**Hand-over: vacuum gate valve, air-driven, CF40**

I visited a builder of coating and analysis chambers. They need a pneumatic gate valve between chamber and pump: a straight passage that opens fully, and shuts by itself when the current fails. They and two similar customers would take 600 a year.

**Fits between**
- Two CF40 flanges to ISO 3669: 69.9 mm outside, knife edge 41.9 mm, six 1/4-28 screws on 58.7 mm, entered from the neighbours' side.
- Face to face 50.8 ±0.3 mm, as the gap exists already.
- Within 110 mm of the port axis, nothing may stand proud of the flange faces.
- Overall length 320 mm at most, mass 3.5 kg at most; it hangs from its flanges.

**Must do**
- Clear passage of 38 mm, the full CF40 tube bore.
- Hold 1 bar from either side when shut.
- Close when the current fails, and stay shut if the air then fails too.
- Work on house air of 4.8 to 6.9 bar and one 24 V DC output of 5 W.
- Move in 3 seconds or less, without slamming.
- Report open and shut electrically. One plug for everything; some users put 240 V on the signal contacts.

**Environment and service**
- Vacuum to 1e-11 mbar. No grease on that side.
- The body is baked at 150 °C shut and 200 °C open. The drive can stay outside the heating jacket, and electrics may come off first.
- 80,000 cycles between services. The mechanism must then come out while the body stays in the line.
- The drive must be replaceable with the valve shut and the line under vacuum.

**Money and shop**
- Factory cost of 900 euros at most.
- We are a machining and welding shop for vacuum parts. There is no money for casting or moulding tools, and no fitter's time to set each valve by hand.

**Design reasoning**

## What a shut 38 mm hole demands

The seal ring sits on a 42 mm circle. One bar over it pushes with π/4 · 42² · 0.1 = 139 N, and from one side that lifts the gate. Squeezing a 2.5 mm rubber ring takes about another 510 N (an estimate, to be tested). The gate must therefore be pressed home with 650 N, and held there without air.

To open, a 48 mm gate must move about 44 mm sideways. The case between the flanges is only 50.8 − 2 · 12.9 = 25 mm thick.

## Choosing the layout

| Question | Taken | Rejected | Why it loses |
|---|---|---|---|
| How the gate seats | carriage rolls, then presses sideways | plate sliding on its ring | the ring drags over the port's edge every stroke |
| What drives and locks it | 24 mm stroke, links past straight | rod straight to the carriage, held by a spring | a 45 mm stroke adds 34 mm of bellows and 21 mm of cylinder: 338 mm before the spring has any room |
| Service joint | rectangular flange, copper gasket | round knife-edge flange | the 60.5 x 21.4 mm opening has a 64 mm diagonal; a circle round it exceeds 50.8 mm |
| Case | folded sheet, welded | solid bar | 59.5 · 20.4 / (65 · 25) = 75% becomes chips, which the cost aim won't bear |

## A carriage that buckles at the end plate

Four 20 mm wheels run in a room 20.4 mm high. A torsion spring holds the carriage straight, so the gate face rolls 1.6 mm below the seat. The ring stands 0.75 mm out of its groove, which leaves 0.85 mm clear with the gate level.

The front wheels meet the end plate with the gate under the port. Further push buckles the carriage at its hinge and lifts the gate by 1.55 mm. The carriage links then slope 34° and the fore carriage's line 7°, so the push needed is 650 / (tan 34° + tan 7°) = 816 N. I use 870 N, to cover friction.

The groove is 1.75 mm deep and the gate stops 0.05 mm from the seat. The 2.5 mm cord is thus squeezed to 1.8 mm, or 28%. A dovetail keeps the ring in when the gate lifts off.

## Locked without air

The upper links are 39 mm long and the lower link 26 mm. At the closed stop they lie 3° past straight, so the knee is 39 · 26 · sin 3° / 65 = 0.8 mm beyond the line of thrust. The seal's own reaction keeps the lower link's dog on a stop pin.

The stem drives an ear on the upper links, which turns 24 mm of stroke into 45 mm at the carriage. The lower link slants 20° one way when closed and 46° the other way when open, so a side roller on each side of the clevis takes the thrust to the case wall.

At 6.9 bar the piston gives 1,257 · 0.69 = 867 N. That puts about 750 N on the dog, and the seal's reaction, 858 N along the slanted links, adds 858 · 0.8 / 8 = 86 N, so the links are 17-4PH, hardened.

Nobody sets these links. The anchor hole, the body flange's face and the dowel holes are cut after welding. Pins run 3.96 +0.022/0 in 4 mm holes, since play comes off the seal's squeeze.

## Moving the stem through the vacuum wall

A sliding seal would carry gas in and need grease, so the stem has an edge-welded bellows. Forty folds share 24 mm, 0.6 mm each. Air is inside it and bows it outward of line, so a sleeve with a tapered nose guides it.

The bronze bushing lies on the air side and may be greased. Everything on the vacuum side runs dry. Only the gate ring is rubber there, and it is FKM for the bake.

## A drive that comes off under vacuum

Closing peaks as the links go straight, at about 410 N on the stem (estimate, to be tested). A 40 mm piston gives 1,257 · 0.48 = 603 N at 4.8 bar. A 32 mm one would give 386 N, too little by that estimate.

Four M4 rods clamp housing and lid to the bonnet's back, outside the vacuum joint. Undoing them disturbs neither gasket nor bellows.

The housing is aluminium, about 0.6 kg. In steel it would be nearly 1.8 kg, and the valve over 4 kg.

A four-way, spring-returned air valve feeds the lid end when its coil is dead, which closes the gate. Orifices of 0.5 mm in the cylinder's elbows slow the stroke.

Each signal takes two pins and the coil three, so the plug has seven. Because of the 240 V, housing, box and connector plate are all earthed.

The shut switch may trip only once the links are past straight. From there the upper links turn 3° · 26 / 65 = 1.2° to the stop. The stem link's line passes 17.6 mm from the anchor pin, measured square to the stem, so the stem has 17.6 · sin 1.2° = 0.37 mm left. Such switches scatter by more than that, so a jig sets each one by its own contact. It shuts the valve with 4.8 bar, and its motor screw slides the switch plate along its slot until the contact closes, then 0.15 mm on. It holds the plate there while the screws are tightened. Still to be tested are whether the slot's 1 mm each way takes up the scatter, and whether the trip stays within its 0.15 mm over 80,000 cycles. A replaced drive brings a new switch to the old stem, so the jig goes out with it and sets that switch too, with the valve shut.

## Pieces and how they are made

At 600 a year nothing repays a mould, so all but the stamped bellows is cut, folded or turned from stock.

| Pieces | Material | Process | What it asks |
|---|---|---|---|
| Case halves, end plate | 304L | laser, fold, weld, broach, mill | stock inside for the broach; ports cut last |
| Port and seat flanges | 304L | turn, drill, tap | seat lapped after welding, behind a relief groove |
| Body and bonnet flanges | 304L | mill | round inside corners, ridge below the face |
| Gasket | OFHC copper | cut from sheet | one thickness |
| Gate | 304L | turn, mill, cross-drill | one piece, no weld to warp it |
| Aft block, fore carriage | 304L | mill, ream | holes of one pin in one set-up |
| Anchor boss | 304L | laser, weld, ream | hole finished after welding |
| Links | 17-4PH | laser, ream, age | two sheet thicknesses, 2.5 and 4 mm |
| Link and hinge pins | 17-4PH | turn, age | standard ring grooves |
| Wheels, side rollers | 440C | turn, harden, grind bores | bores open at both ends |
| Stem, stem disc, rod, striker, bonnet tube, top wall | 304L | turn; mill stem and rod | chamfered ends on stem and rod |
| Bellows | 316L | stamp and weld diaphragms | equal folds |
| Bushing | CuSn12 | turn, mill | press fit, vent slot |
| Spring | 301 wire | bend | straight legs |
| Housing, lid, piston | 6061-T6 | turn, mill; housing and lid black anodised | lead-ins for seals |
| Indicator box, connector plate | 6061-T6 | mill; laser | cutter radii |
| Switch plates | 5052-H32 | laser, bend | bend radius of one thickness |

Bought: air valve with coil and plug, microswitches, receptacle with its mating plug, elbows and tube, cable and gland, O-rings, E-rings, dowels, screws, washers, tie rods and nuts, and shipping caps. One link pin serves all twelve places, because every stack is 9.2 mm long.

## Order of building

1. Weld the case, broach it, cut the ports. Add end plate and flanges, finish the joint face, lap the seat.
2. Weld tube and anchor boss to the bonnet, press in the dowels and ream the boss. Pin the piston rod to the stem. Weld stem, bellows and top wall together, then the top wall to the tube; leak test.
3. Press in the bushing. Pin the stem link to the stem, and the upper links to boss and stem link. Then pin on the carriage, with gate and lower link, at the knee.
4. Lay the gasket, bring body and mechanism together with the carriage drawn back, tighten ten bolts crosswise.
5. Fit rods, housing, striker, piston, lid and switches. Let the jig set the shut switch, then fit air valve and wiring.

## Against the hand-over note

| Target | Verdict |
|---|---|
| CF40 ports, 50.8 mm face to face | ports met; 25 + 2 · 12.9 = 50.8 mm as drawn, but thickness limits and weld shrinkage must still be summed against the ±0.3 mm |
| Nothing proud within 110 mm | met: 50.3 mm over flanges and box |
| Length 320 mm | met: 283.5 mm |
| Mass 3.5 kg | to be weighed: 2.7 kg is the aim, about 3.1 kg the estimate |
| 38 mm passage | met: 38.1 mm, gate 1.0 mm clear of it |
| 1 bar either way | to be tested |
| Closes without current, stays shut without air | staying shut is met: the knee rests 0.8 mm past straight, where the seal's reaction holds it; closing hangs on the 410 N estimate, to be tested |
| 4.8 to 6.9 bar | 603 N against about 410 N; to be tested |
| 24 V, 5 W | met: 4 W |
| 3 seconds, no slam | about a second expected; to be tested |
| Two signals, one plug, 240 V | met for signals and plug; contacts and plug are rated 250 V and the metal is earthed, but the insulation is to be tested |
| 1e-11 mbar; no grease | to be tested, once the gate ring's outgassing and the air passing through its rubber are worked out; met, as only the air side is greased |
| Bakes at 150 and 200 °C | to be tested |
| 80,000 cycles | to be tested, the 316L bellows and the dry joints first |
| Mechanism out, body stays; drive off under vacuum | met; the piston rod stays on the stem, and the jig must set the new drive's shut switch |
| No setting by hand | not shown yet for links and seal: they have no setting, but the worst valve's squeeze is still to be worked out; the shut switch is set by a jig, which puts its trip 0.15 mm before the stop, within the 0.37 mm left past straight; the slot's reach and the trip's steadiness are to be tested |
| 900 euros | not costed; the folded case, common pin and links without setting serve it, but prices for 600 a year must be added up before release |

Still open:
- With no adjustment, the squeeze may settle near 21% under load, and lower still in the worst valve of a lot. The tolerances from end plate to gate must be summed, and tightened if the least squeeze won't seal.
- Only air holds the valve open. If it fails, the gate may drift, even during the 200 °C bake. The chamber builder has to say whether that will do; otherwise the drive needs a latch that the closing air releases.
- The stem link pushes the stem sideways with 190 N, about 41 mm ahead of the bushing, so the bushing's front edge will wear first. Its wear over 80,000 cycles has to be estimated from the edge pressure, and the bushing lengthened if the stem would tilt too far. It has only 1 mm free at either end, so striker, switches and cylinder must then move back as far, for which the 320 mm limit leaves room.

design.py (build123d, millimetres) builds the pieces and their assembly, and ends with product, the parts list, where each made piece names the folder of its shop programs. Its other words: bodies: what moves as one, the first standing still; joins: how the copies of a body hold; joints: a tree, each at 0 in the pose drawn; after: joints that move first; holds_by: the pair that keeps a setting, or hand, or load; loose: taken away before the rest moves; flexible: thin and springy; stops: copies that meet at the end of a range; loops: pins that close a linkage; followers: pushed along until they touch; springs: their two ends; cables: drawn only; order: each copy with the way it comes from, and how far; show: about six seconds of the product at work; stands: false if it is held, hung or bolted down; mounted: what a wall, door or bench holds; along: threaded on before the wire is fixed; part_of: the larger machine; yearly: how many are made in a year; spec: the ratings, loads, sizes and flows of such a product; harnesses: wires and cables with their ends, holds and runs, cut to length; tolerances: datums, sizes and fits that matter, by piece. Part 1 of 2:

FILE: design.py
"""Pneumatic ultra-high-vacuum gate valve, 38.1 mm bore."""
from math import asin, atan2, cos, degrees, hypot, radians, sin, sqrt, tan

from build123d import *


# Places count from the middle of the bonnet joint: x along the stem, z along the ports.
AXIS_Z = 33
EDGE = 0.4

# Ports: CF40 knife-edge flanges to ISO 3669, tapped 1/4-28 UNF
PORT_X, BORE = -86.5, 38.1
CF_D, CF_T, CF_CIRCLE, CF_TAP, CF_PITCH = 69.9, 12.9, 58.7, 6.35, 25.4 / 28
RECESS_D, RECESS_DEPTH, KNIFE_D, KNIFE_DEPTH, KNIFE_ANGLE = 48.3, 1.2, 41.9, 0.65, 20
ROOT_R = 0.5  # a ball mill cuts the root behind the knife
PILOT_D, PILOT_L = 41, 1  # the port flange's spigot
SPIGOT_D, SEAT_D, SEAT_H, LIP_SINK, RELIEF_W, RELIEF_DEPTH = 50.5, 45.5, 0.5, 0.3, 1.5, 2.3
LEAK_W, LEAK_DEPTH = 3, 0.6
CAP_H, CAP_WALL, CAP_MOUTH, CAP_LIP_D, CAP_DRAFT, CAP_R = 20.4, 1.2, 70, 76, 1, 1.5
CAP_DIMPLE = 3, 0.4

# Case
CASE_W, CASE_H, CASE_R = 65, 25, 6
ROOM_W, ROOM_H, ROOM_R, CASE_SKIM = 59.5, 20.4, 1.5, 0.3
CASE_END, END_T, END_LIP = -120, 2.5, 0.5
WALL = (CASE_H - ROOM_H) / 2

# Bonnet joint: a ridge in each flange bites the copper gasket, until the flanges meet; its sizes count outward from the case's room
FLANGE_W, FLANGE_H, FLANGE_T, FLANGE_R = 88, 50.3, 12, 4
BOLT_Y, BOLT_Z, END_BOLT_Y, END_BOLT_Z = 29.5, 21, 39.5, 9.5
BOLTS = [(i * BOLT_Y, j * BOLT_Z) for j in (1, -1) for i in (-j, 0, j)] + [(i * END_BOLT_Y, j * END_BOLT_Z) for i in (-1, 1) for j in (i, -i)]
BOLT_L, WASHER_T = 20, 1
BLIND_BOLTS, BLIND_TAP = [(y, z) for y, z in BOLTS if not y], (4.2, 8.25, 9.5)  # these two stop short of the bonnet tube's seam
OPEN_BOLTS = [bolt for bolt in BOLTS if bolt not in BLIND_BOLTS]
MOUTH_OUT, MOUTH_R, WELL_OUT, WELL_DEPTH, RIDGE_OUT, RIDGE_W, RIDGE_DEPTH = 0.5, 3, 5.6, 1, 2.3, 0.2, 0.5
GASKET_T, GASKET_IN, GASKET_OUT, CASE_SOCKET = 1.5, 0.8, 5.4, 4
RIDGE_H = WELL_DEPTH - RIDGE_DEPTH
RIDGE_FEET = RIDGE_OUT - RIDGE_W / 2 - RIDGE_H, RIDGE_OUT + RIDGE_W / 2 + RIDGE_H
# Two dowels, both on the seat's side, put the bonnet back in the same place, and only one way round
KEYS, KEY_D, KEY_L, KEY_PROUD = [(-39, 19.5), (39, 19.5)], 4, 10, 4
KEY_SEAT, KEY_HOLE, KEY_SLOT, KEY_DEPTH = 3.98, 4.03, 5, 7
CASE_START = CASE_SOCKET - FLANGE_T
POCKET_DEPTH, THROAT_D, TUBE_X, DISC_PLAY = 6, 20, 11, 0.5

# Actuator
STEM_Y, HOUSING_D, HOUSING_END, LID_T = -2.5, 67, 154.5, 6.5
BOX_SEAT, SOLENOID_SEAT = 22.5, 32.5  # flats, from the stem's axis
PAD_H, PAD_PLAY = 5, 0.2  # a pad on the box's seat centres the box and carries the switches
AIR_PORTS, PORT_FACE, PORT_SPOT_D, AIR_D = (98.5, 149.3), 32.5, 8, 2
STROKE, CYLINDER_D, CYLINDER_X, LEAD_IN = 24, 40, 97, 1
STAND_D, STAND_END, ROD_HOLE = 42, 88, 12.5  # rod and piston touch the housing only by their seals
ROD_SEAL_X, ROD_GROOVE_D, ROD_GROOVE_W = 93, 15.3, 2.65
PISTON_X, PISTON_T, PISTON_D, PISTON_GROOVE_D, PISTON_GROOVE_W = 102, 16, 39.5, 35.8, 3.2
PISTON_SOCKET, SCREW_SEAL_D, SCREW_SEAL_DEPTH, PISTON_CBORE = 4, 10, 1.15, (10, 5.5)
LID_SPIGOT, LID_SPIGOT_D, LID_GROOVE_D, LID_GROOVE_W, LID_BOSS_D = 4.2, 39.9, 37.7, 2, 20
LID_BOSS = HOUSING_END - (PISTON_X + PISTON_T + STROKE)
# Four tie rods hold lid and housing on the bonnet's back, so the actuator comes off while the valve stays under vacuum
TIES, TIE_L, TIE_TAP = [(i * 16.5, j * 19.5) for j in (-1, 1) for i in (-1, 1)], 150, (3.3, 7, 9)
TIE_NUT_HEAD, TIE_NUT_SLEEVE, TIE_NUT_PLAY = (8, 3), (5.5, 10), 0.5
TIE_CBORE, TIE_NUT_HOLE = (TIE_NUT_HEAD[0] + TIE_NUT_PLAY, TIE_NUT_HEAD[1]), TIE_NUT_SLEEVE[0] + TIE_NUT_PLAY
TIE_NUT_ROOM = TIE_NUT_HEAD[1] + TIE_NUT_SLEEVE[1] - LID_T + 1
CLEAR = {2: 2.4, 3: 3.4, 4: 4.5, 5: 5.5}  # thread: clearance hole
TAPS = {3: (2.5, 7, 8.2), 4: (3.3, 8.5, 10), 5: (4.2, 6, 8)}  # thread: drill, depth of thread, depth of hole

# Stem and its seal
STEM_D, PLAY = 12, 0.04
TUBE_D, TUBE_WALL = 40, 1
DISC_X, DISC_T, BELLOWS_D, BELLOWS_BORE, BELLOWS_L = 10, 1.5, 35, 19, 38.5
TOP_X, TOP_STEP, TOP_T = DISC_X + DISC_T + BELLOWS_L, 1, 5
OVERRUN = 1  # room before disc and striker, as the air takes up the links' play at the closed stop
DISC_ROOM_D, DISC_ROOM_X = BELLOWS_D + 2 * DISC_PLAY, DISC_X - OVERRUN
TUBE_L = TOP_X + 2 * TOP_STEP - TUBE_X
BUSH_D, BUSH_L, BUSH_NOSE, BUSH_COLLAR_D, BUSH_COLLAR_T, SLEEVE_D = 15, 18.5, 1, 19, 1, 18
SLEEVE_NOSE_D, SLEEVE_NOSE_L = 16.8, 1.5
BUSH_TIGHT, VENT_W, VENT_DEPTH = 0.04, 2, 0.6
STEM_END, STEM_NOSE, FORK_DEPTH = 55.5, 5, 5.5
SOCKET_D, SOCKET_L, DOWEL_D = 7, 10, 2.98  # a sunk 3 mm dowel is pressed through stem and rod
STRIKER_X, STRIKER_D, STRIKER_L, STRIKER_FOOT, STRIKER_THREAD, STRIKER_SLOT = 59, 4, 21, 5, 5, 6
STRIKER_RELIEF, DRIVER_SLOT, STRIKER_WAY = (2.3, 1.1), (0.8, 1.2), (STRIKER_X - 4, STRIKER_X + STROKE + 1.5)
SOCKET_DEPTH, STRIKER_FLAT = SOCKET_L + 1, STRIKER_D + 1
ROD_L, ROD_TAP = PISTON_X + PISTON_SOCKET - STEM_END, (4.2, 11, 13.5)

# Gate and carriage
PIN_D, PIN_HEAD_D, PIN_HEAD_T, CLIP_D, CLIP_GROOVE, PIN_TIP = 4, 6, 1.2, 3.2, 0.7, 1
PIN_BAND = [0, 0.022]  # pins run over size as their holes do: more play would come off the gate seal's squeeze
THIN, THICK, SIDE_PLAY = 2.5, 4, 0.1  # sheet for the links
FORK = THICK + 2 * SIDE_PLAY
STACK = FORK + 2 * THIN
GATE_D, GATE_T, GATE_GAP, LIFT = 48, 3.5, 0.05, 1.55
HINGE_DROP, BOSS_IN, BOSS_OUT, BOSS_R = 3.5, 6.9, 10.4, 4
SEAL_D, SEAL_CORD = 42, 2.5  # squeezed 28% as drawn, and 21% once the carriage has settled under load
DOVE_MOUTH, DOVE_DEPTH, DOVE_UNDERCUT, DOVE_LIP, DOVE_FOOT, DOVE_VENT = 2.2, 1.75, 0.85, 0.25, 0.5, (1.5, 1.4)
WHEEL_D, WHEEL_W, WHEEL_R, WHEEL_CBORE = 20, 4.8, 1.5, (6.5, 1.7)
SIDE_ROLLER_D, SIDE_ROLLER_W, TRACK_PLAY, EAR_OUT, EAR_SLOPE = 15, 3.8, 0.15, 26.3, (1, 5)
SIDE_ROLLER_Y = (ROOM_W - SIDE_ROLLER_D) / 2 - TRACK_PLAY
BEAR = PLAY / 2  # the seating thrust presses each pin to one side of its hole, so the holes that carry it lie so much further out
ARM_IN, ARM_OUT, CORNER_R = 18.4, 24.4, 3.2
FORE_RUN, FORE_NOSE, FORE_BAR, FORE_TAIL = 23.5, 27.5, (7, 17), 3.5  # from the gate's hinge pin
FORE_TOP, FORE_T, FORE_GAP, FORE_GAP_L = 3, 9, 7, 8
TOGGLE_L, TOGGLE_W, TOGGLE_Z = 16, 6.8, -6.3  # the carriage links
AFT_NOSE, AFT_AXLE, AFT_BAR, AFT_PIN, AFT_TAIL = 17.5, 9.5, 6.8, 8, 15  # from the aft hinge pin
AFT_GAP, AFT_ARM_Z, ARM_TAPER, ARM_ROOT = 9, -4, 6, 16.6
CLEVIS_D, CLEVIS_DEPTH, CLEVIS_SINK = 36, 12.5, 1.4
SPRING_WIRE, SPRING_R, SPRING_TURNS, SPRING_PITCH = 1.2, 2.8, 4, 1.25
SPRING_REACH, FORE_TIP, AFT_TIP, SPRING_SET = 6.3, 2, 1.2, 32  # wound up by so many degrees when closed
TOGGLE_Y = BOSS_OUT + SIDE_PLAY
HINGE_HALF = TOGGLE_Y + THICK + SIDE_PLAY

# Linkage
LINK_W, UPPER_L, LOWER_L, STEM_LINK_L, OVER_CENTRE, ANCHOR_Y = 10, 39, 26, 12.5, 3, -20
DRIVE_R, DRIVE_OFF, DRIVE_FILLET = 16.5, 10.5, 1.5
STOP_BACK, STOP_OFF, DOG_L, DOG_TIP, DOG_FILLET, NOTCH_X, NOTCH_R = 8, 1, 9.5, 1.5, 2, 6.2, 3.6
ANCHOR_W, ANCHOR_SINK = 12, 1

# Indicator box, solenoid valve and fittings
BOX_X, BOX_L, BOX_DEPTH, BOX_R = 51.5, 74, 44, 4
BOX_WALL, BOX_BACK, BOX_CORNER, WINDOW = 2, 3, 6.5, (50, 42)
COVER_X, COVER_L, COVER_T = 50.5, 56, 3
BOX_SCREWS = [(28.5, -14), (72.5, 14)]
RECEPTACLE_AT, RECEPTACLE_D, GLAND_AT, GLAND_THREAD = (42, 2), 16, (66, -6), 10
SWITCH_T, SWITCH_HOLES, LEVER_PIVOT, ROLLER_AT, ROLLER_D, LEVER_SWING, LEVER_OVER = 6.4, 9.5, (-8, 7.8), (8, 11.1), 4.8, 4, 3.2
TRIP_SLOPE, OPEN_LEAD = 35, 1  # closed, the roller still climbs the striker's dome; open, the dome is just past the other one
BRACKET_ENDS, BRACKET_W, BRACKET_SCREWS, BRACKET_ROW, BRACKET_SLOT, ADJUST = (-13.5, 8), 20, (-8, -2), 15, 3.4, 1
# The switches may carry 240 V. The housing is earthed; the box by its bare rim, and the connector plate by toothed washers
EARTH_AT, LUG_T, TOOTHED_T = (58, 13), 0.8, 0.8
SOLENOID_X, SOLENOID, SOLENOID_TOP, SOLENOID_SCREWS = 96, (33.5, 19, 35), 25, (6, 27.5)
COIL, PLUG_X, PLUG_W, PLUG_H, PLUG_GLAND_Z, PLUG_REACH = (26.5, 15, 22), 144, 15.5, 25, 15, 19
VALVE_PORTS, VALVE_ELBOW_H, VALVE_ELBOW_TURNS = [(14.5, -2.5), (27.5, 1.5)], 16, (228, 235)
PORT_ELBOW_H, PORT_ELBOW_TURNS, ELBOW_REACH, COLLET_L = 9, (147, 165), 14, 3
HOSE_D, CABLE_D, PORT_GASKET_T = 4, 5.4, 0.5
ORIFICE = 0.5  # in the port elbows: a stroke takes about a second
PIPE_D, PIPE_PITCH, PIPE_L = 9.7, 0.907, 7  # 1/8 in pipe thread


def polar(length, angle):
    return Vector(length * cos(radians(angle)), length * sin(radians(angle)))


def heading(v):
    return degrees(atan2(v.Y, v.X))


# Closed: the front wheels stand at the end plate, and the buckled carriage holds the gate on its seat.
AXLE_Z = (WHEEL_D - ROOM_H) / 2
HINGE_Z = ROOM_H / 2 - SEAT_H - GATE_GAP - GATE_T - HINGE_DROP
FORE_DROP = HINGE_Z - LIFT - AXLE_Z
FORE_TILT = degrees(asin((HINGE_Z - AXLE_Z) / hypot(FORE_RUN, FORE_DROP)) - atan2(FORE_DROP, FORE_RUN))
FRONT_X = CASE_END + WHEEL_D / 2
HINGE_X = FRONT_X + sqrt(FORE_RUN**2 + FORE_DROP**2 - (HINGE_Z - AXLE_Z) ** 2)
TOGGLE_SHUT, TOGGLE_OPEN = (degrees(asin((z - TOGGLE_Z) / TOGGLE_L)) for z in (HINGE_Z, HINGE_Z - LIFT))
AFT_X = HINGE_X + polar(TOGGLE_L, TOGGLE_SHUT).X
AFT_TOP, AFT_BOTTOM = HINGE_Z - LIFT + HINGE_DROP, TOGGLE_Z - TOGGLE_W / 2
AFT_HEAD_Z, SIDE_ROLLER_Z = AFT_TOP - CLEVIS_SINK, AFT_ARM_Z - SIDE_PLAY - SIDE_ROLLER_W
# The upper and lower links lie past straight, with the dog on the stop pin; their slant holds one side roller on its wall.
CLEVIS = Vector(AFT_X + AFT_PIN, TRACK_PLAY)
SPAN = polar(UPPER_L, 0) + polar(LOWER_L, -OVER_CENTRE)
ANCHOR = Vector(CLEVIS.X + sqrt(SPAN.length**2 - (CLEVIS.Y - ANCHOR_Y) ** 2), ANCHOR_Y)
CRANK = heading(CLEVIS - ANCHOR) - heading(SPAN)
KNEE, DRIVE = ANCHOR + polar(UPPER_L, CRANK), ANCHOR + polar(DRIVE_R, CRANK) + polar(DRIVE_OFF, CRANK - 90)
STOP = KNEE - polar(STOP_BACK, CRANK) + polar(STOP_OFF, CRANK + 90)
STEM_PIN = Vector(DRIVE.X + sqrt(STEM_LINK_L**2 - (STEM_Y - DRIVE.Y) ** 2), STEM_Y)


def spring_leg(reach, slope, offset, tip):
    """Length and slope of a leg that leaves the top of the coil and passes under a point, by an offset."""
    side = SPRING_R + SPRING_WIRE / 2 + offset
    return sqrt(reach**2 - side**2) + tip, slope + degrees(asin(side / reach))


BAR_EDGE = Vector(SPRING_REACH, FORE_T - FORE_TOP)
FORE_LEG, FORE_SLOPE = spring_leg(BAR_EDGE.length, heading(BAR_EDGE) + FORE_TILT, 0, FORE_TIP)
AFT_LEG, AFT_SLOPE = spring_leg(TOGGLE_L, TOGGLE_SHUT, (PIN_D - PLAY) / 2, AFT_TIP)
SPRING_WRAP = 360 * SPRING_TURNS + FORE_SLOPE + AFT_SLOPE
SPRING_L = SPRING_PITCH * SPRING_WRAP / 360

BASE = (Align.CENTER, Align.CENTER, Align.MIN)
TOP = (Align.CENTER, Align.CENTER, Align.MAX)
CUT = Mode.SUBTRACT


def turned(*corners):
    """A solid of revolution about z, from (diameter, z) corners."""
    with BuildPart() as p:
        with BuildSketch(Plane.XZ):
            Polygon(*[(d / 2, z) for d, z in corners], align=None)
        revolve(axis=Axis.Z)
    return p.part


def ring(outside, bore, length):
    return turned((bore, 0), (outside, 0), (outside, length), (bore, length))


def tapped(d, sizes=None):
    """The room of a blind tapped hole under z = 0."""
    drill, thread, depth = sizes or TAPS[d]
    return turned((0, 0), (0, -depth - 0.18 * drill), (drill, -depth), (drill, -thread), (d, -thread), (d, 0))


def reamed(d, depth):
    """The room of a blind reamed hole under z = 0."""
    return tapped(d, (round(d - 0.2, 1), depth - 0.6, depth))


def opening(out):
    """Width, height and corner radius of a line round the case's room."""
    return ROOM_W + 2 * out, ROOM_H + 2 * out, MOUTH_R - MOUTH_OUT + out


def band(inner, outer):
    with BuildSketch() as s:
        RectangleRounded(*opening(outer))
        RectangleRounded(*opening(inner), mode=CUT)
    return s.sketch


# ---------------------------------------------------------------- body
def case_half():
    """Two channels are butt-welded, and only then broached inside: the tracks of wheels and rollers are to size, and the seams' roots flush.
    The backs are skimmed true to the tracks, and the ports are cut last."""
    with BuildPart() as p:
        with BuildSketch(Plane.YZ.offset(CASE_END - PORT_X)):
            RectangleRounded(CASE_W, CASE_H + 2 * CASE_SKIM, CASE_R)
            RectangleRounded(ROOM_W, ROOM_H, ROOM_R, mode=CUT)
            Rectangle(CASE_W, CASE_H / 2, align=(Align.CENTER, Align.MIN), mode=Mode.INTERSECT)
        extrude(amount=CASE_START - CASE_END)
    return p.part


def make_upper_case_half():
    with BuildPart() as p:
        add(case_half())
        Hole(SPIGOT_D / 2)
    return p.part


def make_lower_case_half():
    with BuildPart() as p:
        add(case_half())
        with Locations((0, 0, CASE_H / 2)):
            CounterBoreHole(BORE / 2, PILOT_D / 2, PILOT_L)
    return p.part


def make_end_plate():
    with BuildPart() as p:
        with BuildSketch():
            RectangleRounded(CASE_W + 2 * END_LIP, CASE_H, CASE_R - END_LIP)
        extrude(amount=END_T)
    return p.part


KNIFE = [(KNIFE_D - 0.4, CF_T - RECESS_DEPTH), (KNIFE_D, CF_T - KNIFE_DEPTH),
         (RECESS_D, CF_T - KNIFE_DEPTH - (RECESS_D - KNIFE_D) / 2 * tan(radians(KNIFE_ANGLE))), (RECESS_D, CF_T)]
SEAT_Z, LIP_Z = -WALL - SEAT_H, LIP_SINK - WALL
PORT_SPIGOT = [(PILOT_D - SIDE_PLAY, -PILOT_L), (PILOT_D - SIDE_PLAY, 0)]
SEAT_SPIGOT = [(SEAT_D, SEAT_Z), (SEAT_D, LIP_Z), (SPIGOT_D - SIDE_PLAY, LIP_Z), (SPIGOT_D - SIDE_PLAY, 0)]


def cf_flange(spigot):
    with BuildPart() as p:
        add(turned((BORE, CF_T - RECESS_DEPTH), *KNIFE, (CF_D - 2 * EDGE, CF_T), (CF_D, CF_T - EDGE), (CF_D, EDGE),
                   (CF_D - 2 * EDGE, 0), *spigot[::-1], (BORE, spigot[0][1])))
        fillet(p.edges().filter_by_position(Axis.Z, KNIFE[2][1] - PLAY, KNIFE[2][1] + PLAY), ROOT_R)
        with PolarLocations(CF_CIRCLE / 2, 6, 30):
            Hole(CF_TAP / 2)
        with Locations((0, 0, CF_T)):
            Box(CF_D, LEAK_W, LEAK_DEPTH, align=TOP, mode=CUT)  # helium grooves
    return p.part


def make_port_flange():
    """Its vacuum seam lies in its own bore, 5 mm from the wheels' tracks."""
    return cf_flange(PORT_SPIGOT)


def make_seat_flange():
    """It is welded on a sunk lip, through the opposite port. A groove keeps heat and pull off the raised seat, which is lapped afterwards."""
    with BuildPart() as p:
        add(cf_flange(SEAT_SPIGOT))
        with Locations((0, 0, SEAT_Z)):
            add(ring(SEAT_D + 2 * RELIEF_W, SEAT_D, RELIEF_DEPTH), mode=CUT)
    return p.part


def ridge():
    """A wedge with 45 degree flanks, as it stands in its well."""
    with BuildPart() as p:
        with BuildSketch(-Plane.XY.offset(WELL_DEPTH)):
            RectangleRounded(*opening(RIDGE_FEET[1]))
        extrude(amount=RIDGE_H, taper=45)
        with BuildSketch(Plane.XY.offset(RIDGE_DEPTH)):
            RectangleRounded(*opening(RIDGE_OUT - RIDGE_W / 2))
        extrude(amount=RIDGE_H, taper=45, mode=CUT)
    return p.part


def joint_flange():
    """What both halves of the bonnet joint share. The sealing face is z = 0."""
    with BuildPart() as p:
        with BuildSketch():
            RectangleRounded(FLANGE_W, FLANGE_H, FLANGE_R)
        extrude(amount=FLANGE_T)
        chamfer(p.edges().filter_by(Plane.XY), EDGE / 2)
        with BuildSketch():
            RectangleRounded(*opening(WELL_OUT))
        extrude(amount=WELL_DEPTH, mode=CUT)
        add(ridge())
    return p.part


CASE_SEAT = CASE_W + 2 * SIDE_PLAY, CASE_H + 2 * SIDE_PLAY, CASE_R + SIDE_PLAY


def make_body_flange():
    """Face, ridge and dowel holes are cut after welding, measured from the end plate and the case's walls."""
    hole, slot = [(x, -y) for x, y in KEYS]
    with BuildPart() as p:
        add(joint_flange())
        with BuildSketch():
            Rectangle(FLANGE_W, LEAK_W)
            RectangleRounded(*opening(GASKET_OUT), mode=CUT)
        extrude(amount=LEAK_DEPTH, mode=CUT)  # helium grooves
        with BuildSketch():
            RectangleRounded(*opening(MOUTH_OUT))
        extrude(amount=FLANGE_T, mode=CUT)
        with BuildSketch(Plane.XY.offset(FLANGE_T - CASE_SOCKET)):
            RectangleRounded(*CASE_SEAT)
        extrude(amount=FLANGE_T, mode=CUT)
        with Locations(*BOLTS):
            Hole(CLEAR[5] / 2)
        with Locations(Pos(*hole) * Rot(180, 0, 0)):
            add(reamed(KEY_HOLE, KEY_DEPTH), mode=CUT)
        with BuildSketch(), Locations(slot):
            SlotOverall(KEY_SLOT, KEY_HOLE)
        extrude(amount=KEY_PROUD + 1, mode=CUT)
    return p.part


def make_gasket():
    """As the ridges leave it, with the copper heaped up beside them."""
    bite = GASKET_T / 2 - RIDGE_DEPTH
    with BuildPart() as p:
        extrude(band(GASKET_IN, GASKET_OUT), GASKET_T)
        with BuildSketch(Plane.XY, Plane.XY.offset(GASKET_T)):
            add(band(RIDGE_FEET[0] - bite, RIDGE_FEET[1] + bite))
        extrude(amount=bite / 2, both=True)
        with Locations((0, 0, GASKET_T / 2)), Locations(Rot(0, 0, 0), Rot(180, 0, 0)):
            add(ridge(), mode=CUT)
    return p.part


# ---------------------------------------------------------------- bonnet and stem
ANCHOR_SLOT = ANCHOR_W + 2 * THICK, THICK + SIDE_PLAY, ANCHOR_Y + THICK / 2 - SIDE_PLAY  # length, width, middle


def make_bonnet_flange():
    with BuildPart() as p:
        add(joint_flange())
        with BuildSketch():
            RectangleRounded(*opening(MOUTH_OUT))
        extrude(amount=POCKET_DEPTH, mode=CUT)
        with BuildSketch(), Locations((ANCHOR_SLOT[2], 0)):
            SlotOverall(*ANCHOR_SLOT[:2])  # squares the anchor boss, and vents its foot into the throat
        extrude(amount=POCKET_DEPTH + ANCHOR_SINK, mode=CUT)
        with Locations(*OPEN_BOLTS):
            Hole(5 / 2)
        with Locations(*BLIND_BOLTS), Locations(Rot(180, 0, 0)):
            add(tapped(5, BLIND_TAP), mode=CUT)
        with Locations(*KEYS), Locations(Rot(180, 0, 0)):
            add(reamed(KEY_SEAT, KEY_DEPTH), mode=CUT)
        with Locations((STEM_Y, 0, FLANGE_T)):
            for d, floor in (TUBE_D + SIDE_PLAY, TUBE_X), (DISC_ROOM_D, DISC_ROOM_X):  # the tube is welded from inside, to the step between
                CounterBoreHole(THROAT_D / 2, d / 2, FLANGE_T - floor)
            with Locations(*TIES):
                add(tapped(4, TIE_TAP), mode=CUT)
    return p.part


def make_anchor_boss():
    """Its hole is reamed after welding, from the bonnet's face and dowels, so the linkage needs no setting."""
    with BuildPart() as p:
        with BuildSketch():
            Circle(ANCHOR_W / 2)
            Rectangle(POCKET_DEPTH + ANCHOR_SINK - ANCHOR.X, ANCHOR_W, align=(Align.MIN, Align.CENTER))
            with Locations((-BEAR, 0)):
                Circle(PIN_D / 2, mode=CUT)
        extrude(amount=THICK)
    return p.part


def make_bonnet_tube():
    return ring(TUBE_D, TUBE_D - 2 * TUBE_WALL, TUBE_L)


TOP_PLUG, TOP_RIM = TUBE_D - 2 * TUBE_WALL - 2 * SIDE_PLAY, STAND_D - 2 * PLAY
TOP_STEPS = [(SLEEVE_NOSE_D, TOP_T - BUSH_L), (SLEEVE_D, TOP_T - BUSH_L + SLEEVE_NOSE_L), (SLEEVE_D, 0), (BELLOWS_D, 0), (BELLOWS_D, TOP_STEP),
             (TOP_PLUG, TOP_STEP), (TOP_PLUG, 2 * TOP_STEP), (TOP_RIM, 2 * TOP_STEP)]


def make_top_wall():
    """A sleeve that backs the bushing over its whole length, steps for the bellows and the tube, and a rim that centres the housing.
    The air inside bows the bellows against the sleeve, so its folds run onto a tapered nose."""
    return turned((BUSH_D, TOP_T - BUSH_L), *TOP_STEPS, (TOP_RIM, TOP_T - EDGE), (TOP_RIM - 2 * EDGE, TOP_T), (BUSH_D, TOP_T))


def make_bellows():
    """Forty folds share the stroke, 0.6 mm each on a span of 8, and stay elastic."""
    return ring(BELLOWS_D, BELLOWS_BORE, BELLOWS_L)


def make_stem_disc():
    return ring(BELLOWS_D, STEM_D, DISC_T)


BUSH_BORE = STEM_D + BUSH_TIGHT  # pressing in closes it again
BUSH_MOUTH = [(BUSH_BORE + 2 * EDGE, -BUSH_L), (BUSH_BORE, EDGE - BUSH_L)]
BUSH_STEPS = [(BUSH_D - EDGE, -BUSH_L), (BUSH_D + BUSH_TIGHT, BUSH_NOSE - BUSH_L), (BUSH_D + BUSH_TIGHT, 0), (BUSH_COLLAR_D, 0)]


def make_bushing():
    """It lies on the air side of the bellows, and runs in high-temperature grease. Its vent is set square to the side load."""
    with BuildPart() as p:
        add(turned(*BUSH_MOUTH[::-1], *BUSH_STEPS, (BUSH_COLLAR_D, BUSH_COLLAR_T), (BUSH_BORE, BUSH_COLLAR_T)))
        Box(STEM_D / 2 + VENT_DEPTH, VENT_W, 2 * BUSH_L, align=(Align.MIN, Align.CENTER, Align.CENTER), mode=CUT)  # the bellows breathes here
    return p.part


def make_stem():
    """Of cold-drawn bar: at 6.9 bar on the closed stop, the stem link pushes it sideways with 190 N."""
    d, end = STEM_D - PLAY, STEM_END - STEM_PIN.X
    with BuildPart() as p:
        add(turned((0, -STEM_NOSE), (d - 2 * EDGE, -STEM_NOSE), (d, EDGE - STEM_NOSE), (d, end - EDGE), (d - 2 * EDGE, end),
                   (SOCKET_D, end), (SOCKET_D, end - SOCKET_DEPTH), (0, end - SOCKET_DEPTH)))
        with Locations((0, 0, FORK_DEPTH)):
            with Locations((0, 0), (0, (STACK + FORK) / 2), (0, -(STACK + FORK) / 2)):
                Box(STEM_D, FORK, FORK_DEPTH + STEM_NOSE, align=TOP, mode=CUT)  # the fork's slot and flats
        with Locations(Plane.XZ):
            Hole(PIN_D / 2)
            with Locations((0, end - SOCKET_L / 2)):
                Hole(DOWEL_D / 2)
    return p.part


def make_piston_rod():
    d, spigot = STEM_D - PLAY, SOCKET_D - PLAY
    with BuildPart() as p:
        add(turned((0, -SOCKET_L), (spigot - 2 * EDGE, -SOCKET_L), (spigot, EDGE - SOCKET_L), (spigot, 0), (d, 0),
                   (d, ROD_L - LEAD_IN), (d - 2 * EDGE, ROD_L), (0, ROD_L)))
        with Locations((0, 0, ROD_L)):
            add(tapped(5, ROD_TAP), mode=CUT)
        with Locations(Plane.XZ), Locations((0, -SOCKET_L / 2)):
            Hole(DOWEL_D / 2)
        with Locations(Plane.YZ.offset(STRIKER_FOOT)), Locations((0, STRIKER_X - STEM_END)):
            Hole(3 / 2)
            Box(STEM_D, STRIKER_FLAT, STEM_D, align=BASE, mode=CUT)
    return p.part


def make_striker():
    """Screwed into the rod with thread lock; it presses one switch at each end of the stroke."""
    neck, relief = STRIKER_RELIEF
    with BuildPart() as p:
        add(turned((0, -STRIKER_THREAD), (3 - 2 * EDGE, -STRIKER_THREAD), (3, EDGE - STRIKER_THREAD), (3, -relief), (neck, -relief), (neck, 0),
                   (STRIKER_D, 0), (STRIKER_D, STRIKER_L - STRIKER_D / 2), (0, STRIKER_L - STRIKER_D / 2)))
        with Locations((0, 0, STRIKER_L - STRIKER_D / 2)):
            Sphere(STRIKER_D / 2, arc_size1=0, align=BASE)
        with Locations((0, 0, STRIKER_L)):
            Box(STRIKER_D, *DRIVER_SLOT, align=TOP, mode=CUT)  # screwdriver slot
    return p.part


# ---------------------------------------------------------------- actuator
def housing_section():
    with BuildSketch() as s:
        Circle(HOUSING_D / 2)
        Rectangle(HOUSING_D, FLANGE_H, mode=Mode.INTERSECT)
    return s.sketch


TRIP = polar((STRIKER_D + ROLLER_D) / 2, 90 + TRIP_SLOPE)  # from the dome's centre to the roller's, when closed
SWITCHES = [STRIKER_X + TRIP.X - ROLLER_AT[0], STRIKER_X + STROKE - OPEN_LEAD - ROLLER_AT[0]]  # closed, open
SWITCH_H = STRIKER_FOOT + STRIKER_L - STRIKER_D / 2 + TRIP.Y + ROLLER_AT[1] - BOX_SEAT - PAD_H
PLATE_SCREWS = [(x + dx, -BRACKET_ROW) for x in SWITCHES for dx in BRACKET_SCREWS]
BOX_SEAT_END = SOLENOID_X - 0.5
PAD = BOX_L - 2 * (BOX_WALL + PAD_PLAY), FLANGE_H - 2 * (BOX_WALL + PAD_PLAY), BOX_CORNER - PAD_PLAY


def make_housing():
    """Stand pipe and cylinder in one; z counts from the bonnet joint."""
    groove = ROD_SEAL_X - ROD_GROOVE_W / 2, ROD_SEAL_X + ROD_GROOVE_W / 2
    with BuildPart() as p:
        with BuildSketch(Plane.XY.offset(FLANGE_T)):
            add(housing_section())
        extrude(amount=HOUSING_END - FLANGE_T)
        add(turned((0, FLANGE_T), (STAND_D + LEAD_IN, FLANGE_T), (STAND_D, FLANGE_T + LEAD_IN), (STAND_D, STAND_END), (ROD_HOLE, STAND_END),
                   (ROD_HOLE, groove[0]), (ROD_GROOVE_D, groove[0]), (ROD_GROOVE_D, groove[1]), (ROD_HOLE, groove[1]), (ROD_HOLE, CYLINDER_X),
                   (CYLINDER_D, CYLINDER_X), (CYLINDER_D, HOUSING_END - LEAD_IN), (CYLINDER_D + LEAD_IN, HOUSING_END), (0, HOUSING_END)), mode=CUT)
        for seat, end in (BOX_SEAT + PAD_H, BOX_SEAT_END), (SOLENOID_SEAT, HOUSING_END):
            with Locations((seat, 0, 0)):
                Box(HOUSING_D, HOUSING_D, end, align=(Align.MIN, Align.CENTER, Align.MIN), mode=CUT)
        with BuildSketch(Plane.YZ.offset(BOX_SEAT)):
            Rectangle(HOUSING_D, BOX_SEAT_END, align=(Align.CENTER, Align.MIN))
            with Locations((0, BOX_X)):
                RectangleRounded(*PAD, rotation=90, mode=CUT)
        extrude(amount=PAD_H, mode=CUT)
        with Locations((0, 0, HOUSING_END)), Locations(*TIES):
            CounterBoreHole(CLEAR[4] / 2, TIE_NUT_HOLE / 2, TIE_NUT_ROOM)
        with BuildSketch(Plane.YZ):
            SlotCenterPoint((0, sum(STRIKER_WAY) / 2), (0, STRIKER_WAY[1]), STRIKER_SLOT)
        extrude(amount=BOX_SEAT + PAD_H, mode=CUT)
        with Locations(*[Pos(BOX_SEAT + PAD_H, z, x) * Rot(0, 90, 0) for x, z in BOX_SCREWS]):
            add(tapped(4), mode=CUT)
        with Locations(*[Pos(BOX_SEAT + PAD_H, z, x) * Rot(0, 90, 0) for x, z in [*PLATE_SCREWS, EARTH_AT]],
                       *[Pos(SOLENOID_SEAT, 0, SOLENOID_X + x) * Rot(0, 90, 0) for x in SOLENOID_SCREWS]):
            add(tapped(3), mode=CUT)
        with Locations(*[Pos(-PORT_FACE, 0, x) * Rot(0, -90, 0) for x in AIR_PORTS]):  # M5 air ports on spot faces
            add(tapped(5), mode=CUT)
            Cylinder(PORT_SPOT_D / 2, 1, align=BASE, mode=CUT)
            Cylinder(AIR_D / 2, PORT_FACE - CYLINDER_D / 2 + 1, align=TOP, mode=CUT)
    return p.part


def make_lid():
    """The boss inside is the piston's stop when the valve is open."""
    groove = (LID_GROOVE_W - LID_SPIGOT) / 2, (-LID_GROOVE_W - LID_SPIGOT) / 2
    with BuildPart() as p:
        add(turned((0, LID_T), (HOUSING_D - 2 * EDGE, LID_T), (HOUSING_D, LID_T - EDGE), (HOUSING_D, 0), (LID_SPIGOT_D, 0),
                   (LID_SPIGOT_D, groove[0]), (LID_GROOVE_D, groove[0]), (LID_GROOVE_D, groove[1]), (LID_SPIGOT_D, groove[1]),
                   (LID_SPIGOT_D, -LID_SPIGOT), (LID_BOSS_D, -LID_SPIGOT), (LID_BOSS_D, -LID_BOSS), (0, -LID_BOSS)))
        Box(2 * HOUSING_D, FLANGE_H, HOUSING_D, mode=Mode.INTERSECT)
        with Locations((0, 0, LID_T)), Locations(*TIES):
            CounterBoreHole(TIE_NUT_HOLE / 2, TIE_CBORE[0] / 2, TIE_CBORE[1])
    return p.part


def make_piston():
    groove = (PISTON_T - PISTON_GROOVE_W) / 2, (PISTON_T + PISTON_GROOVE_W) / 2
    with BuildPart() as p:
        add(turned((0, PISTON_SOCKET + SCREW_SEAL_DEPTH), (SCREW_SEAL_D, PISTON_SOCKET + SCREW_SEAL_DEPTH), (SCREW_SEAL_D, PISTON_SOCKET),
                   (STEM_D, PISTON_SOCKET), (STEM_D, 0), (PISTON_D - 2 * EDGE, 0), (PISTON_D, EDGE), (PISTON_D, groove[0]),
                   (PISTON_GROOVE_D, groove[0]), (PISTON_GROOVE_D, groove[1]), (PISTON_D, groove[1]), (PISTON_D, PISTON_T - EDGE),
                   (PISTON_D - 2 * EDGE, PISTON_T), (0, PISTON_T)))
        with Locations((0, 0, PISTON_T)):
            CounterBoreHole(CLEAR[5] / 2, PISTON_CBORE[0] / 2, PISTON_CBORE[1])
    return p.part


# ---------------------------------------------------------------- linkage, carriage and gate
def link(length, width=LINK_W):
    with BuildPart() as p:
        with BuildSketch():
            SlotCenterPoint((length / 2, 0), (length, 0), width)
            with Locations((-BEAR, 0), (length + BEAR, 0)):
                Circle(PIN_D / 2, mode=CUT)
        extrude(amount=THICK)
    return p.part


def make_upper_link():
    """Its ear keeps the stem link within 13 degrees of the stem's axis."""
    with BuildPart() as p:
        with BuildSketch() as s:
            SlotCenterPoint((UPPER_L / 2, 0), (UPPER_L, 0), LINK_W)
            SlotCenterPoint((DRIVE_R, -DRIVE_OFF / 2 - EDGE), (DRIVE_R, -DRIVE_OFF), LINK_W)
            fillet([v for v in s.vertices() if hypot(abs(v.X - DRIVE_R) - LINK_W / 2, v.Y + LINK_W / 2) < EDGE], DRIVE_FILLET)
            with Locations((-BEAR, 0), (UPPER_L + BEAR, 0), (DRIVE_R, -DRIVE_OFF), (UPPER_L - STOP_BACK, STOP_OFF)):
                Circle(PIN_D / 2, mode=CUT)
        extrude(amount=THIN)
    return p.part


def make_stem_link():
    return link(STEM_LINK_L)


def make_carriage_link():
    return link(TOGGLE_L, TOGGLE_W)


def make_lower_link():
    """The dog reaches back past the knee, and meets the stop pin just over centre."""
    face = Vector(-STOP_BACK, STOP_OFF).rotate(Axis.Z, OVER_CENTRE).Y - (PIN_D - PLAY) / 2
    with BuildPart() as p:
        add(link(LOWER_L))
        with BuildSketch():
            Polygon((0, face), (-DOG_L, face), (-DOG_L, face - DOG_TIP), (-LINK_W / 2, -LINK_W / 2), (0, -LINK_W / 2), align=None)
            with Locations((-BEAR, 0)):
                Circle(PIN_D / 2, mode=CUT)
        extrude(amount=THICK)
        fillet(p.edges().filter_by(Axis.Z).sort_by_distance((-LINK_W / 2, face, THICK / 2))[0], DOG_FILLET)
        with Locations((NOTCH_X, LINK_W / 2)):
            Hole(NOTCH_R)  # clears the stop pin when folded
    return p.part


def pin_end(z):
    """A groove for a DIN 6799 E-ring, from z on, and the pin's tip."""
    d, tip = PIN_D - PLAY, z + CLIP_GROOVE + PIN_TIP
    return [(d, z), (CLIP_D, z), (CLIP_D, z + CLIP_GROOVE), (d, z + CLIP_GROOVE), (d, tip - EDGE), (d - 2 * EDGE, tip), (0, tip)]


def make_link_pin():
    return turned((0, -PIN_HEAD_T), (PIN_HEAD_D, -PIN_HEAD_T), (PIN_HEAD_D, 0), (PIN_D - PLAY, 0), *pin_end(STACK + SIDE_PLAY))


def make_hinge_pin():
    return turned(*[(d, -z) for d, z in pin_end(HINGE_HALF)[::-1]], *pin_end(HINGE_HALF))


def make_wheel():
    with BuildPart() as p:
        Cylinder(WHEEL_D / 2, WHEEL_W, align=BASE)
        fillet(p.edges().sort_by(Axis.Z)[-1], WHEEL_R)  # clears the case's corner
        with Locations((0, 0, WHEEL_W)):
            CounterBoreHole(PIN_D / 2, WHEEL_CBORE[0] / 2, WHEEL_CBORE[1])
    return p.part


def make_side_roller():
    """One on each side of the clevis rolls on the case's wall, and takes the lower link's side thrust."""
    return ring(SIDE_ROLLER_D, PIN_D, SIDE_ROLLER_W)


def fore_outline():
    lug = BOSS_IN - SIDE_PLAY
    half = [(FORE_TAIL, lug), (-FORE_BAR[0], lug), (-FORE_BAR[0], ARM_OUT), (-FORE_NOSE, ARM_OUT), (-FORE_NOSE, ARM_IN), (-FORE_BAR[1], ARM_IN)]
    with BuildSketch() as s:
        Polygon(*half, *[(x, -y) for x, y in half[::-1]], align=None)
        fillet([v for v in s.vertices() if any(hypot(v.X - x, abs(v.Y) - y) < EDGE for x, y in (half[1], half[5]))], CORNER_R)
        SlotOverall(2 * FORE_GAP_L, FORE_GAP, mode=CUT)  # room for the spring
    return s.sketch


def make_fore_carriage():
    with BuildPart() as p:
        with BuildSketch(Plane.XY.offset(FORE_TOP)):
            add(fore_outline())
        extrude(amount=-FORE_T)
        with Locations(Plane.XZ), Locations((BEAR, 0), (-FORE_RUN - PLAY, -FORE_DROP)):
            Hole(PIN_D / 2)
    return p.part


def aft_outline():
    half = [(AFT_TAIL, EAR_OUT), (EAR_SLOPE[1], EAR_OUT), (EAR_SLOPE[0], ARM_OUT), (-AFT_NOSE, ARM_OUT), (-AFT_NOSE, ARM_IN),
            (-ARM_TAPER, ARM_IN), (AFT_BAR, ARM_ROOT), (AFT_BAR, BOSS_OUT), (-TOGGLE_W / 2, BOSS_OUT)]
    with BuildSketch() as s:
        Polygon(*half, *[(x, -y) for x, y in half[::-1]], align=None)
        fillet(s.vertices().filter_by_position(Axis.X, AFT_BAR - EDGE, AFT_BAR + EDGE), CORNER_R)  # rooms for the carriage links
        fillet(s.vertices().filter_by_position(Axis.X, EAR_SLOPE[0] - EDGE, EAR_SLOPE[0] + EDGE), CORNER_R)
        with Locations((-TOGGLE_W, 0)):
            RectangleRounded(3 * TOGGLE_W, AFT_GAP, CORNER_R, mode=CUT)  # and for the spring's leg
    return s.sketch


def make_aft_block():
    """Its wheels stand where the line of the carriage links crosses the lower link's plane, so that it doesn't pitch."""
    with BuildPart() as p:
        with BuildSketch(Plane.XY.offset(AFT_BOTTOM)):
            add(aft_outline())
        extrude(amount=AFT_TOP - AFT_BOTTOM)
        with Locations((AFT_BAR - AFT_NOSE, 0, AFT_ARM_Z)), GridLocations(0, 2 * ARM_OUT, 1, 2):
            Box(2 * AFT_NOSE, 2 * (ARM_OUT - BOSS_OUT - CORNER_R), ROOM_H, align=TOP, mode=CUT)  # the hinge pin passes under the arms
        with Locations((0, 0, AFT_HEAD_Z - STACK)):
            Box(2 * AFT_NOSE, AFT_GAP, ROOM_H, align=TOP, mode=CUT)  # channel for an E-ring
        with Locations((AFT_TAIL - CLEVIS_DEPTH + CLEVIS_D / 2, 0)):
            Cylinder(CLEVIS_D / 2, FORK, mode=CUT)  # clevis for the lower link
        with Locations((AFT_PIN + BEAR, 0, AFT_TOP)):
            CounterBoreHole(PIN_D / 2, WHEEL_CBORE[0] / 2, CLEVIS_SINK)
        with Locations((AFT_PIN, 0, AFT_TOP)), GridLocations(0, 2 * SIDE_ROLLER_Y, 1, 2):
            CounterBoreHole(PIN_D / 2, WHEEL_CBORE[0] / 2, AFT_TOP - SIDE_ROLLER_Z - STACK)
            with Locations((0, 0, AFT_ARM_Z - AFT_TOP)):
                Cylinder(SIDE_ROLLER_D / 2 + 1, ROOM_H, align=TOP, mode=CUT)  # rooms for the side rollers
        with Locations(Plane.XZ), Locations((-BEAR, TOGGLE_Z), (-AFT_AXLE, AXLE_Z - PLAY)):
            Hole(PIN_D / 2)
    return p.part


DOVE_VENT_R = SEAL_D / 2 - DOVE_MOUTH / 2 - DOVE_UNDERCUT


def make_gate():
    """It rocks on the hinge pin, so the seat squares it when closed, and the aft block's arms when open.
    A dovetail holds its ring; a notch through both lips, short of the floor, vents the corners."""
    face = HINGE_DROP + GATE_T
    width, floor = DOVE_MOUTH + 2 * DOVE_UNDERCUT, face - DOVE_DEPTH
    flank = [(DOVE_MOUTH, face), (DOVE_MOUTH, face - DOVE_LIP), (width, floor + DOVE_FOOT), (width, floor)]
    with BuildPart() as p:
        with Locations((0, 0, HINGE_DROP)):
            Cylinder(GATE_D / 2, GATE_T, align=BASE)
            with GridLocations(0, BOSS_IN + BOSS_OUT, 1, 2):
                Box(2 * BOSS_R, BOSS_OUT - BOSS_IN, HINGE_DROP + BOSS_R, align=TOP)
        add(turned(*[(SEAL_D + w, z) for w, z in flank], *[(SEAL_D - w, z) for w, z in flank[::-1]]), mode=CUT)
        with BuildSketch(Plane.XY.offset(face)):
            SlotCenterPoint((0, GATE_D / 2), (0, DOVE_VENT_R), DOVE_VENT[0])
        extrude(amount=-DOVE_VENT[1], mode=CUT)
        with Locations(Plane.XZ), Locations((0, -BEAR)):
            Hole(PIN_D / 2)
    return p.part


def make_spring():
    """Torsion spring round the hinge pin: its legs lift the fore carriage and the aft pin, which straightens the carriage."""
    with BuildPart() as p:
        with Locations((0, 0, -SPRING_WIRE / 2)):
            add(ring(2 * SPRING_R + SPRING_WIRE + PLAY, 2 * SPRING_R - SPRING_WIRE - PLAY, SPRING_L + SPRING_WIRE))  # the coils
        with Locations(Plane((SPRING_R, 0, 0), z_dir=(0, -1, 0))):
            Cylinder(SPRING_WIRE / 2, FORE_LEG, align=BASE)
        with Locations(Plane(polar(SPRING_R, SPRING_WRAP) + (0, 0, SPRING_L), z_dir=polar(1, SPRING_WRAP + 90))):
            Cylinder(SPRING_WIRE / 2, AFT_LEG, align=BASE)
    return p.part


# ---------------------------------------------------------------- position indicator
def make_box():
    """Open toward the housing at z = 0; its y is the valve's -z, as for all that sits on the housing's back."""
    with BuildPart() as p:
        Box(BOX_L, FLANGE_H, BOX_DEPTH, align=BASE)
        fillet(p.edges().filter_by(Axis.Y).group_by(Axis.Z)[-1], BOX_R)
        with BuildSketch():
            RectangleRounded(BOX_L - 2 * BOX_WALL, FLANGE_H - 2 * BOX_WALL, BOX_CORNER)
        extrude(amount=BOX_DEPTH - BOX_BACK, mode=CUT)
        with BuildSketch(), Locations((COVER_X - BOX_X, 0)):
            RectangleRounded(*WINDOW, BOX_CORNER)  # over all screws and wired tags; the connector plate, tipped, passes through it
        extrude(amount=BOX_DEPTH, mode=CUT)
    return p.part


def make_cover():
    with BuildPart() as p:
        with BuildSketch():
            RectangleRounded(COVER_L, FLANGE_H, 1)
            for (x, z), d in (RECEPTACLE_AT, RECEPTACLE_D + 0.2), (GLAND_AT, GLAND_THREAD), *[(s, CLEAR[4]) for s in BOX_SCREWS]:
                with Locations((x - COVER_X, -z)):
                    Circle(d / 2, mode=CUT)
        extrude(amount=COVER_T)
    return p.part


def make_switch_plate():
    """An angle that holds the switch with its tags in the middle of the box. On its slot, the closed switch is set
    to trip in the last 0.3 mm of the stroke, when the links are past centre."""
    near, top = SWITCH_T / 2, SWITCH_H + THIN
    with BuildPart() as p:
        with BuildSketch(Plane.YZ.offset(BRACKET_ENDS[0])) as s:
            Polygon((near, 0), (BRACKET_W, 0), (BRACKET_W, THIN), (near + THIN, THIN), (near + THIN, top), (near, top), align=None)
            for corner, radius in ((near, 0), 2 * THIN), ((near + THIN, THIN), THIN):
                fillet(s.vertices().sort_by_distance(corner)[0], radius)
        extrude(amount=BRACKET_ENDS[1] - BRACKET_ENDS[0])
        with BuildSketch(), Locations((sum(BRACKET_SCREWS) / 2, BRACKET_ROW)):
            SlotCenterToCenter(BRACKET_SCREWS[1] - BRACKET_SCREWS[0] + 2 * ADJUST, BRACKET_SLOT)
        extrude(amount=THIN, mode=CUT)
        with Locations(Plane.XZ), Locations((0, SWITCH_H)), GridLocations(SWITCH_HOLES, 0, 2, 1):
            Hole(2 / 2)
    return p.part


# ---------------------------------------------------------------- bought parts
def cap_cone(wall):
    """The cap's inside (wall = 0) or its outside."""
    with BuildPart() as p:
        with BuildSketch():
            Circle(CAP_MOUTH / 2 + wall)
        extrude(amount=CAP_H - CAP_WALL + wall, taper=CAP_DRAFT)
        fillet(p.edges().sort_by(Axis.Z)[-1], CAP_R - CAP_WALL + wall)
    return p.part


def make_cap():
    with BuildPart() as p:
        add(cap_cone(CAP_WALL))
        Cylinder(CAP_LIP_D / 2, CAP_WALL, align=BASE)
        add(cap_cone(0), mode=CUT)
        add(turned((0, CAP_H - CAP_DIMPLE[1]), (CAP_DIMPLE[0], CAP_H), (0, CAP_H)), mode=CUT)
    return p.part


def make_screw(d, length):
    head, key = {2: (3.8, 1.5), 3: (5.5, 2.5), 4: (7, 3), 5: (8.5, 4)}[d]  # ISO 4762
    with BuildPart() as p:
        add(turned((0, -length), (d, -length), (d, 0), (head, 0), (head, d), (0, d)))
        with BuildSketch(Plane.XY.offset(d)):
            RegularPolygon(key / 2, 6, major_radius=False)
        extrude(amount=-0.55 * d, mode=CUT)
    return p.part


def make_tie_nut():
    (head, height), (sleeve, length) = TIE_NUT_HEAD, TIE_NUT_SLEEVE
    with BuildPart() as p:
        add(turned((0, -1), (4, -1), (4, -length), (sleeve, -length), (sleeve, 0), (head, 0), (head, height), (0, height)))
        with BuildSketch(Plane.XY.offset(height)):
            RegularPolygon(2, 6, major_radius=False)
        extrude(amount=-2.5, mode=CUT)
    return p.part


def make_bolt():
    with BuildPart() as p:
        add(turned((0, -BOLT_L), (5, -BOLT_L), (5, 0), (8, 0), (8, 1.5), (0, 1.5)))
        with BuildSketch():
            for turn in 0, 30:
                RegularPolygon(3.9, 6, rotation=turn)  # twelve points
        extrude(amount=5)
    return p.part

def make_e_ring():
    with BuildPart() as p:
        add(ring(7, CLIP_D, 0.6))
        Box(7, 2.7, 2, align=(Align.MIN, Align.CENTER, Align.CENTER), mode=CUT)
    return p.part


def make_o_ring(bore, cord):
    with BuildPart() as p:
        Torus((bore + cord) / 2, cord / 2)
    return p.part


def make_nipple(flats, height, thread, length, bore):
    """A hexagon on a threaded stub: the base of an elbow, a gland or the receptacle."""
    with BuildPart() as p:
        with BuildSketch():
            RegularPolygon(flats / 2, 6, major_radius=False)
        extrude(amount=height)
        if length:
            Cylinder(thread / 2, length, align=TOP)
        Hole(bore / 2)
    return p.part


def make_elbow(foot, height, stem_d, knee_d):
    with BuildPart() as p:
        add(turned((0, foot), (stem_d, foot), (stem_d, height - 2), (knee_d - 1, height), (0, height)))
        with Locations(Pos(0, 0, height) * Rot(0, 90, 0)):
            add(turned((0, -3.5), (knee_d - 2, -3.5), (knee_d, -2.5), (knee_d, 3), (8.2, 4), (8.2, ELBOW_REACH), (0, ELBOW_REACH)))
            add(turned((0, -1.5), (2.5, -1.5), (2.5, 5), (HOSE_D, 5), (HOSE_D, ELBOW_REACH), (0, ELBOW_REACH)), mode=CUT)
            with Locations((0, 0, ELBOW_REACH)):
                add(make_collet(), mode=CUT)
        Cylinder(AIR_D / 2, height, align=BASE, mode=CUT)
    return p.part


def make_collet():
    return turned((HOSE_D, -4), (5.4, -4), (6.2, -2.5), (5.4, -2.5), (5.4, 1.2), (8, 1.2), (8, COLLET_L), (HOSE_D, COLLET_L))


def make_solenoid_body():
    """Origin: the middle of its top face's left edge. Outlets on top; supply and exhaust underneath."""
    length, width, height = SOLENOID
    with BuildPart() as p:
        Box(*SOLENOID, align=(Align.MIN, Align.CENTER, Align.MAX))
        with Locations(*VALVE_PORTS), Locations((0, 0, 0), (0, 0, -height)):
            Cylinder(PIPE_D / 2, 2 * PIPE_L, mode=CUT)
        with Locations(Plane.XZ), Locations(*[(x, -SOLENOID_TOP) for x in SOLENOID_SCREWS]):
            Hole(CLEAR[3] / 2)
        with Locations(Pos(0, 0, -height / 3) * Rot(0, 90, 0)):
            Cylinder(2.5, 2)  # override button
    return p.part


def make_coil():
    with BuildPart() as p:
        Box(*COIL, align=(Align.MIN, Align.CENTER, Align.MAX))
        fillet(p.edges().filter_by(Axis.X), 1)
        Box(2, SOLENOID[1], COIL[2], align=(Align.MIN, Align.CENTER, Align.MAX))
    return p.part


def make_coil_plug():
    """Form C plug to EN 175301-803, with its gland toward -y."""
    with BuildPart() as p:
        Box(PLUG_W, PLUG_W, PLUG_H, align=BASE)
        fillet(p.edges().filter_by(Axis.Z), 1)
        with Locations((0, 0, PLUG_H)):
            Cylinder(3.6, 2.5, align=TOP, mode=CUT)
        with Locations(Pos(0, 0, PLUG_GLAND_Z) * Rot(90, 0, 0)):
            add(turned((0, 0), (14.5, 0), (14.5, 13), (10, 13), (10, PLUG_REACH), (0, PLUG_REACH)))
            with Locations((0, 0, PLUG_REACH - 4.5)):
                add(make_nipple(12, 4.5, 0, 0, CABLE_D))
    return p.part


def make_plug_screw():
    with BuildPart() as p:
        Cylinder(2.5, 2, align=BASE)
        fillet(p.edges().sort_by(Axis.Z)[-1], 0.8)
        with Locations((0, 0, 2)), PolarLocations(0, 2, 30, 180):
            Box(3.2, 0.7, 2, mode=CUT)
    return p.part
